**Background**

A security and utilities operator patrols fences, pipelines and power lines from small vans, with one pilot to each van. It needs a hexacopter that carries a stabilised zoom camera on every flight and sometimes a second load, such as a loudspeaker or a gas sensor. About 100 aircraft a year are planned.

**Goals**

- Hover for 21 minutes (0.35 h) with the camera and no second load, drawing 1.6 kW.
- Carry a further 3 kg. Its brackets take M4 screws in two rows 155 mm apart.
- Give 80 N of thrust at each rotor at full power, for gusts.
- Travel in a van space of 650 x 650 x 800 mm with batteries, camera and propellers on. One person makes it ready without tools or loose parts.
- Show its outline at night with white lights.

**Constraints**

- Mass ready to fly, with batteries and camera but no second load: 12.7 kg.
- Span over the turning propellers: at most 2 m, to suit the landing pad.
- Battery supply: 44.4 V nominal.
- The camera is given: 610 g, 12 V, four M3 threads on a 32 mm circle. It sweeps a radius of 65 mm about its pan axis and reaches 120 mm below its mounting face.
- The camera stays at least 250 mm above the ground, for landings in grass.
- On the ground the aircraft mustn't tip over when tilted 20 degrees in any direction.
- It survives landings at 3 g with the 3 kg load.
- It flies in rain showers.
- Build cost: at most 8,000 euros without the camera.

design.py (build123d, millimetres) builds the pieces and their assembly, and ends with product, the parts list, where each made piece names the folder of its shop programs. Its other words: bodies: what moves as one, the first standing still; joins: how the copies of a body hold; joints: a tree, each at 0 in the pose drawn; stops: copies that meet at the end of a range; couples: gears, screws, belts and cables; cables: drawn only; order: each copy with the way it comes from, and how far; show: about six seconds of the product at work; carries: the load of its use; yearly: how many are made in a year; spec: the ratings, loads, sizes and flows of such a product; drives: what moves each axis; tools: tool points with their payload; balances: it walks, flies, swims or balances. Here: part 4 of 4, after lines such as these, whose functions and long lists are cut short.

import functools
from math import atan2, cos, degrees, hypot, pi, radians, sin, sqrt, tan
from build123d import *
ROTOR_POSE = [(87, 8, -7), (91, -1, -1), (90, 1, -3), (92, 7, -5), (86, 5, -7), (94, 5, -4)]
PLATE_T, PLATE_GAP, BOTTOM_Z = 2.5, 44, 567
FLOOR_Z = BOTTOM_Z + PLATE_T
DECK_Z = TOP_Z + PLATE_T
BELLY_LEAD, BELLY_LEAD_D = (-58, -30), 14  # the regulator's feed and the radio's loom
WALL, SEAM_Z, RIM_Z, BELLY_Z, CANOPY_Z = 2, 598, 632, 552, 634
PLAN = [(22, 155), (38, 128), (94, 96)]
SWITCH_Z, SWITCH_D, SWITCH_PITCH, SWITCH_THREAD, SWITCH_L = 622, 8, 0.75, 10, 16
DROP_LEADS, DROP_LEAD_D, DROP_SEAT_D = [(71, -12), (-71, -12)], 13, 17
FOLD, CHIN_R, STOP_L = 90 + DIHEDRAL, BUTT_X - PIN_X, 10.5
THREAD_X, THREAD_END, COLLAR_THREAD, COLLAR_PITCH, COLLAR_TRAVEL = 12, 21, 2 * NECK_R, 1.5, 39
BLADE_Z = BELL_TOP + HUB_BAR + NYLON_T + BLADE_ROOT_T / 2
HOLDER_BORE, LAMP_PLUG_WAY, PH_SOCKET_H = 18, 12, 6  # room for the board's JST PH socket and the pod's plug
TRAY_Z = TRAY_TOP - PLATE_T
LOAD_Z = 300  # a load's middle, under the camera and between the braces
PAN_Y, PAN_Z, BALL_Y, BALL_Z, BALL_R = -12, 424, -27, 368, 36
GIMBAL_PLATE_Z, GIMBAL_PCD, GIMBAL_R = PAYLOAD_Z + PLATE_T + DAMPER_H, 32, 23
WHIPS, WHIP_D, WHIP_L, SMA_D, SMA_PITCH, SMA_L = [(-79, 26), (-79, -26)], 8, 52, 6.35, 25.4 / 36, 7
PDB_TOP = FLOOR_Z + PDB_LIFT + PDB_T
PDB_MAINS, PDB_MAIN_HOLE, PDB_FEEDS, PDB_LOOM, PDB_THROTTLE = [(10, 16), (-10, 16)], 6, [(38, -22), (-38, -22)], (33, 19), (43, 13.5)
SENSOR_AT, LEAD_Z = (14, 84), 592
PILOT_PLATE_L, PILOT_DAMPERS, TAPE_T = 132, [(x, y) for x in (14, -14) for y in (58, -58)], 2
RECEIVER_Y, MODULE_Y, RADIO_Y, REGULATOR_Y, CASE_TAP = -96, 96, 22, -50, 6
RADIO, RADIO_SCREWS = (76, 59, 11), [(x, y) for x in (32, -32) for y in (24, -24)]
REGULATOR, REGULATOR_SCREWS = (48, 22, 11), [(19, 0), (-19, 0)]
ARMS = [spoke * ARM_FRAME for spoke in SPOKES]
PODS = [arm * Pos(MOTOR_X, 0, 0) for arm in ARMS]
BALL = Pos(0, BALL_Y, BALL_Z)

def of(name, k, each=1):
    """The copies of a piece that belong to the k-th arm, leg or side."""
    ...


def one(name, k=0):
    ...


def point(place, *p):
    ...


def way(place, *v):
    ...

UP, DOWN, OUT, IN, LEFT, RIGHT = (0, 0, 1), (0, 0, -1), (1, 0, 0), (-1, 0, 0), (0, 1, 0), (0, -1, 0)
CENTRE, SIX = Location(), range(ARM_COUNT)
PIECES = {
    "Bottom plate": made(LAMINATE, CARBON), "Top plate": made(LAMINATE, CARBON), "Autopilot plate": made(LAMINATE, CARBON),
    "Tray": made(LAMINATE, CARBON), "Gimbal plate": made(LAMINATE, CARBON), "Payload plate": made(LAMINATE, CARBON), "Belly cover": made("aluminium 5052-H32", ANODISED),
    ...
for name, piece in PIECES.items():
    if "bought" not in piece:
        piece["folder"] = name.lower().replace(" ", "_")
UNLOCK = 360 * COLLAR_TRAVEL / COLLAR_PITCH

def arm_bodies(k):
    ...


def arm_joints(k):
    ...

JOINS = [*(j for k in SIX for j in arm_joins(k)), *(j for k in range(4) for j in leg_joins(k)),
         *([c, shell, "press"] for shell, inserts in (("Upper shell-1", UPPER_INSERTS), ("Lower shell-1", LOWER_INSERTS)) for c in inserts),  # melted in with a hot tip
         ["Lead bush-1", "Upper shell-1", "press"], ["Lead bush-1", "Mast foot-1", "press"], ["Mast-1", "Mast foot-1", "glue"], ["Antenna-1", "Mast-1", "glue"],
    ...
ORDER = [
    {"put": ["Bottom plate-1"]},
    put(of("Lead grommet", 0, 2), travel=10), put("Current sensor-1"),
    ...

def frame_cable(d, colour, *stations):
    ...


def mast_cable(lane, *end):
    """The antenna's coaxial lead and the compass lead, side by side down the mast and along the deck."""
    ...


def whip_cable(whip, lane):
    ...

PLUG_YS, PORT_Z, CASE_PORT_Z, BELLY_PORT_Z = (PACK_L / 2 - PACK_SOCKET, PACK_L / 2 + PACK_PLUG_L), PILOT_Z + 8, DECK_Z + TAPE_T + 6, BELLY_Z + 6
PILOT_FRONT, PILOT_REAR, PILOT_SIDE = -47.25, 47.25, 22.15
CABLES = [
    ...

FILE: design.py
    # The two fused feeds: to the power module on the deck, and down to the regulator
    frame_cable(3, "red", ((*PDB_FEEDS[0], PDB_TOP), UP), ((28, 0, 606), LEFT), ((30, 42, 610), (0, 1, 0.4)), ((36, 72, CASE_PORT_Z), (0.1, 1, 0.2)), ((24, MODULE_Y - 4, CASE_PORT_Z), IN)),
    frame_cable(3, "red", ((*PDB_FEEDS[1], PDB_TOP), UP), ((-49, -27, PDB_TOP + 13), (-1, -0.45, 0)), ((BELLY_LEAD[0] + 2, BELLY_LEAD[1] - 2, FLOOR_Z + 4), DOWN),
                ((-46, -44, BELLY_PORT_Z - 1), (1, -0.6, 0)), ((-REGULATOR[0] / 2, REGULATOR_Y, BELLY_PORT_Z), OUT)),
    frame_cable(2.5, "red", ((0, REGULATOR_Y + REGULATOR[1] / 2, BELLY_PORT_Z), LEFT), ((0, RADIO_Y - RADIO[1] / 2, BELLY_PORT_Z), LEFT)),
    frame_cable(2.5, "grey", ((-25, RADIO_Y - RADIO[1] / 2, BELLY_PORT_Z), RIGHT), ((-45, -28, BELLY_PORT_Z - 1), (-1, -0.3, 0)), ((BELLY_LEAD[0] - 2, BELLY_LEAD[1] + 3, BOTTOM_Z + 1), UP),
                ((-58, -26, 600), UP), ((-42, -20, DECK_Z + 8), (0.4, 0, 1)), ((-PILOT_SIDE, -20, PORT_Z), OUT)),
    *(whip_cable(whip, lane) for whip, lane in zip(WHIPS, (1, -1))),
    frame_cable(4, "grey", ((RADIO[0] / 2, RADIO_Y - 20, BELLY_PORT_Z + 2), OUT), ((DROP_LEADS[0][0] - 11, DROP_LEADS[0][1] + 4, BELLY_PORT_Z + 5), (1, -0.5, 0)), ((*DROP_LEADS[0], BELLY_Z + 1), DOWN),
                ((*DROP_LEADS[0], TRAY_Z), DOWN), ((DROP_LEADS[0][0] - 15, PAN_Y, GIMBAL_PLATE_Z - 5), IN), ((GIMBAL_R - 3, PAN_Y, GIMBAL_PLATE_Z - 5), IN)),
    frame_cable(3.5, "white", ((*PDB_LOOM, PDB_TOP + PH_SOCKET_H), UP), ((38, 19, DECK_Z + 6), UP), ((PILOT_SIDE, 19, PORT_Z), IN)),
    frame_cable(2, "grey", ((SENSOR_AT[0] + 11, SENSOR_AT[1], 600), (1, -0.5, 0)), ((36, 62, 605), (0.3, -1, 0.5)), ((43, 56, DECK_Z + 2), (0.2, 0.5, 1)), ((42, 84, CASE_PORT_Z + 2), (-0.1, 1, 0)), ((24, MODULE_Y + 4, CASE_PORT_Z), IN)),
    frame_cable(2.5, "grey", ((-6, MODULE_Y - 4, DECK_Z + TAPE_T + 11), UP), ((-6, 78, PORT_Z + 5), RIGHT), ((-6, PILOT_REAR, PORT_Z), RIGHT)),
    *(frame_cable(2.5, colour, ((x, PILOT_FRONT, PORT_Z), RIGHT), ((x, RECEIVER_Y + 20, PORT_Z + 6), RIGHT), ((x, RECEIVER_Y + 6, DECK_Z + TAPE_T + 12), DOWN)) for x, colour in ((0, "grey"), (-6, "red"))),
    frame_cable(2, "black", ((0, PLAN[0][1] - SWITCH_L, SWITCH_Z), (0, -1, 0)), ((12, 122, SWITCH_Z + 4), (0.4, -1, 0.6)), ((10, 100, PORT_Z), RIGHT), ((6, PILOT_REAR, PORT_Z), RIGHT)),
    mast_cable(-0.95, ((25, RECEIVER_Y, CASE_PORT_Z), IN)),
    mast_cable(0.95, ((40, -76, PORT_Z - 2), (-1, 0, 0.2)), ((10, PILOT_FRONT, PORT_Z), LEFT)),
]

TO_BODY = {f"blade {k + 1}{letter}": side * 88 - ROTOR_POSE[k][1 + j] for k in SIX for j, (letter, side) in enumerate((("a", 1), ("b", -1)))}


def every(joint, value):
    return {joint.format(k + 1): value for k in SIX}


def spun(turns):
    return {f"rotor {k + 1}": (-360 if k % 2 else 360) * turns for k in SIX}


product = {
    "name": "Patrol hexacopter",
    "yearly": 100,
    "pieces": PIECES,
    "bodies": {"frame": ["Bottom plate-1"], **{name: members for k in SIX for name, members in arm_bodies(k).items()},
               "gimbal arm": ["Gimbal arm-1"], "gimbal yoke": ["Gimbal yoke-1"], "camera": ["Camera ball-1"]},
    "joins": JOINS,
    "joints": [*(joint for k in SIX for joint in arm_joints(k)),
               {"name": "pan", "type": "hinge", "on": "frame", "moves": "gimbal arm", "at": point(CENTRE, 0, PAN_Y, PAN_Z), "axis": UP, "range": [-160, 160]},
               {"name": "roll", "type": "hinge", "on": "gimbal arm", "moves": "gimbal yoke", "at": point(BALL, 0, 57, 0), "axis": way(BALL, *LEFT), "range": [-40, 40]},
               {"name": "tilt", "type": "hinge", "on": "gimbal yoke", "moves": "camera", "at": point(BALL, 0, 0, 0), "axis": way(BALL, *OUT), "range": [-30, 90]}],
    # 170 rpm/V is 0.056 N m an ampere: 20 A rated and 43 A peak in the phases, 5,800 rpm.
    "drives": [*({"joint": f"rotor {k + 1}", "by": [one("Stator", k), one("Magnet ring", k)], "rated": 1.1, "peak": 2.4, "speed": 34800} for k in SIX),
               {"joint": "pan", "by": ["Gimbal base-1", "Gimbal arm-1"], "rated": 0.2, "peak": 0.4, "speed": 90},
               {"joint": "roll", "by": ["Gimbal arm-1", "Gimbal yoke-1"], "rated": 0.15, "peak": 0.3, "speed": 90},
               {"joint": "tilt", "by": ["Gimbal yoke-1", "Camera ball-1"], "rated": 0.12, "peak": 0.24, "speed": 90}],
    "stops": [{"joint": f"fold {k + 1}", "at": FOLD, "between": [one("Hinge piece", k), one("Root socket", k)]} for k in SIX]
             + [{"joint": f"lock {k + 1}.slide", "at": COLLAR_TRAVEL, "between": [one("Lock collar", k), one("Tube screw", k)]} for k in SIX],
    # A collar rides on its arm and is drawn along by the socket's thread. That lets go after six turns, and the hand slides it the rest of the way
    "couples": [{"follows": f"lock {k + 1}.slide", "drive": f"lock {k + 1}.turn", "ratio": COLLAR_PITCH / 360, "between": [one("Lock collar", k), one("Root socket", k)]} for k in SIX],
    "tools": [{"on": "Tray-1", "at": point(CENTRE, 0, 0, LOAD_Z), "payload_kg": 3}],
    "balances": True,
    "carries": [{"on": of("Load nut", 0, 4), "newtons": 30}],
    "cables": CABLES,
    "order": ORDER,
    "show": [{"move": {**TO_BODY, **every("lock {}.turn", UNLOCK)}, "seconds": 0.7}, {"move": every("fold {}", FOLD), "seconds": 0.9}, {"move": every("fold {}", 0), "seconds": 0.9},
             {"move": {**dict.fromkeys(TO_BODY, 0), **every("lock {}.turn", 0)}, "seconds": 0.7}, {"light": True, "seconds": 0.2},
             {"move": {**spun(3), "pan": 90, "tilt": 70, "roll": 20}, "seconds": 1.5, "steady": True},
             {"move": {**spun(7), "pan": -90, "tilt": 10, "roll": -20}, "seconds": 2, "steady": True}],
    "spec": {"grams": 12700, "volts": 44.4, "watts": 1600, "run_hours": 0.35,
             "loads": [{"on": "Propeller hub-1", "newtons": 80, "way": way(ARMS[0], *UP), "at": point(PODS[0], 0, 0, BLADE_Z)}]},  # a rotor's peak thrust
}
